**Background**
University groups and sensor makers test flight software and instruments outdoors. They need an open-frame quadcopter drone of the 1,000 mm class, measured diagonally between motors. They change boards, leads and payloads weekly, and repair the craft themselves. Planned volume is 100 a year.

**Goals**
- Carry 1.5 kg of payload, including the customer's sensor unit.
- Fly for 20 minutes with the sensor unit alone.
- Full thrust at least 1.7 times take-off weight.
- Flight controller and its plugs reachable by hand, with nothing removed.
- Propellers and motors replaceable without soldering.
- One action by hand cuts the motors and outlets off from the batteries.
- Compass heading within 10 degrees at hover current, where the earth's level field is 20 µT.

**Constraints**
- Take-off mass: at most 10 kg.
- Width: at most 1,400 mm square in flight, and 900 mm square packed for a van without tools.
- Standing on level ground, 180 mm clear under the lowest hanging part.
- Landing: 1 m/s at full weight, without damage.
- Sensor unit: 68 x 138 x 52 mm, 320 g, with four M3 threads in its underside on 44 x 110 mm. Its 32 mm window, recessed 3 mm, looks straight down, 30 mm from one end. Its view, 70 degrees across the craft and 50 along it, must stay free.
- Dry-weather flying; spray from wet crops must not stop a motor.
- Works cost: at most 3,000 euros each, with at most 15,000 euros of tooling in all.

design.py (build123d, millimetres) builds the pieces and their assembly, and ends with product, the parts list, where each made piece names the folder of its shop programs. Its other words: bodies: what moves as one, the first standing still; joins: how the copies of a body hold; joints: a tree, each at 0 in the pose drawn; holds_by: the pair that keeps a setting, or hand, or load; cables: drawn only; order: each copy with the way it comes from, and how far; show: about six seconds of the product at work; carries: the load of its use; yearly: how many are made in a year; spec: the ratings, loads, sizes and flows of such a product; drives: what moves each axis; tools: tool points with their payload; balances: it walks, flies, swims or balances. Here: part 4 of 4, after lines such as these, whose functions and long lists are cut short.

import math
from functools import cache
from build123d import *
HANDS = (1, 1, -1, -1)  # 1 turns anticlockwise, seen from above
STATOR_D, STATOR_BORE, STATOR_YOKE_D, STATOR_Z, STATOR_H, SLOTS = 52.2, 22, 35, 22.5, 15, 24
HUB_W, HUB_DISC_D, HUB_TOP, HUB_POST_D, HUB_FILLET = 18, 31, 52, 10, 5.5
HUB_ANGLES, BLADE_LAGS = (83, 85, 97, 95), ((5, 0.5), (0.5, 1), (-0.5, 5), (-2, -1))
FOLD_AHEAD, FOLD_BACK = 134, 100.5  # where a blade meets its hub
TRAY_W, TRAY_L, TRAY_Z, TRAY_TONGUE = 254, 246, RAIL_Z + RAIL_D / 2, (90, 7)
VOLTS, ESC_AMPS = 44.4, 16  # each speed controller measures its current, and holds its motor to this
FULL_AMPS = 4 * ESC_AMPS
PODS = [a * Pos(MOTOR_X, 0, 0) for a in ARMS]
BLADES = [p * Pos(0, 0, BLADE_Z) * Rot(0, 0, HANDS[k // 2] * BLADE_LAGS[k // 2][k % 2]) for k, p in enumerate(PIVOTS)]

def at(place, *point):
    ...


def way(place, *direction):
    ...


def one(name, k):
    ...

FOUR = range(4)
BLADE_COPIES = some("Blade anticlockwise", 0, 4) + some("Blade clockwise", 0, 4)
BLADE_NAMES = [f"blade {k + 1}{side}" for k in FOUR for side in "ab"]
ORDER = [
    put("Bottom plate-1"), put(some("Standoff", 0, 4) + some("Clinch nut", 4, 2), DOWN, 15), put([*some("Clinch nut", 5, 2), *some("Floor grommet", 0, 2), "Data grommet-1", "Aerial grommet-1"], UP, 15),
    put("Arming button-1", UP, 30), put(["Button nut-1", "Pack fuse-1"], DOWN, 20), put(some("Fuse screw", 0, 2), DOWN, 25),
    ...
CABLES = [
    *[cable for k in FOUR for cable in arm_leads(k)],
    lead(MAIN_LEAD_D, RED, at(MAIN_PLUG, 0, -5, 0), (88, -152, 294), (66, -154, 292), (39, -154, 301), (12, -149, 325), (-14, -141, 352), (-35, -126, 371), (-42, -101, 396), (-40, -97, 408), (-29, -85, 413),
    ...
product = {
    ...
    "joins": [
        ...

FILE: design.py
        *[[one("Cell monitor", k), one("Battery pack", k), "glue"] for k in range(2)], ["Radio-1", "Top plate-1", "glue"], ["Satellite module-1", "Puck base-1", "glue"],  # double-sided tape
        *[[copy, "Bottom plate-1", "glue"] for copy in ("Receiver-1", "Buzzer-1")],  # double-sided tape
    ],
    "joints": [
        *[{"name": f"rotor {k + 1}", "type": "hinge", "on": "frame", "moves": f"rotor {k + 1}", "at": at(PODS[k], 0, 0, STATOR_Z), "axis": way(PODS[k], 0, 0, HANDS[k])} for k in FOUR],
        *[{"name": name, "type": "hinge", "on": f"rotor {k // 2 + 1}", "moves": name, "at": at(BLADES[k], 0, 0, 0), "axis": way(BLADES[k], 0, 0, HANDS[k // 2]),
           "range": [-FOLD_BACK - BLADE_LAGS[k // 2][k % 2], FOLD_AHEAD - BLADE_LAGS[k // 2][k % 2]], "holds_by": [one("Blade washer", 2 * k + 1), BLADE_COPIES[k]]} for k, name in enumerate(BLADE_NAMES)],
    ],
    "drives": [{"joint": f"rotor {k + 1}", "by": [one("Stator core", k), one("Magnet set", k)], "rated": 0.75, "peak": 1.2, "speed": 4400 * 6, "brake": False} for k in FOUR],
    "tools": [{"on": "Tray-1", "at": [0, 0, TRAY_Z], "payload_kg": 1.5}],
    "balances": True,  # it flies
    "cables": CABLES,
    "order": ORDER,
    "show": [
        {"move": {name: -90 for name in BLADE_NAMES}, "seconds": 1},
        {"light": True, "seconds": 0.3},
        {"move": {**{name: 0 for name in BLADE_NAMES}, **{f"rotor {k + 1}": 360 for k in FOUR}}, "seconds": 1.7},
        {"move": {f"rotor {k + 1}": 2520 for k in FOUR}, "seconds": 3, "steady": True},
    ],
    "carries": [{"on": ["Tray-1"], "newtons": 15}],
    "spec": {
        "grams": 8000,  # an estimate: 5.4 kg empty with its leads, 2.3 kg of packs and the payload unit
        "volts": VOLTS, "watts": round(VOLTS * FULL_AMPS), "run_hours": 0.29,
        "loads": [{"on": one("Hub", k), "newtons": 40, "way": way(PODS[k], 0, 0, 1), "at": at(PODS[k], 0, 0, HUB_TOP)} for k in (0, 2)],  # full thrust, on a rotor of each hand
    },
}
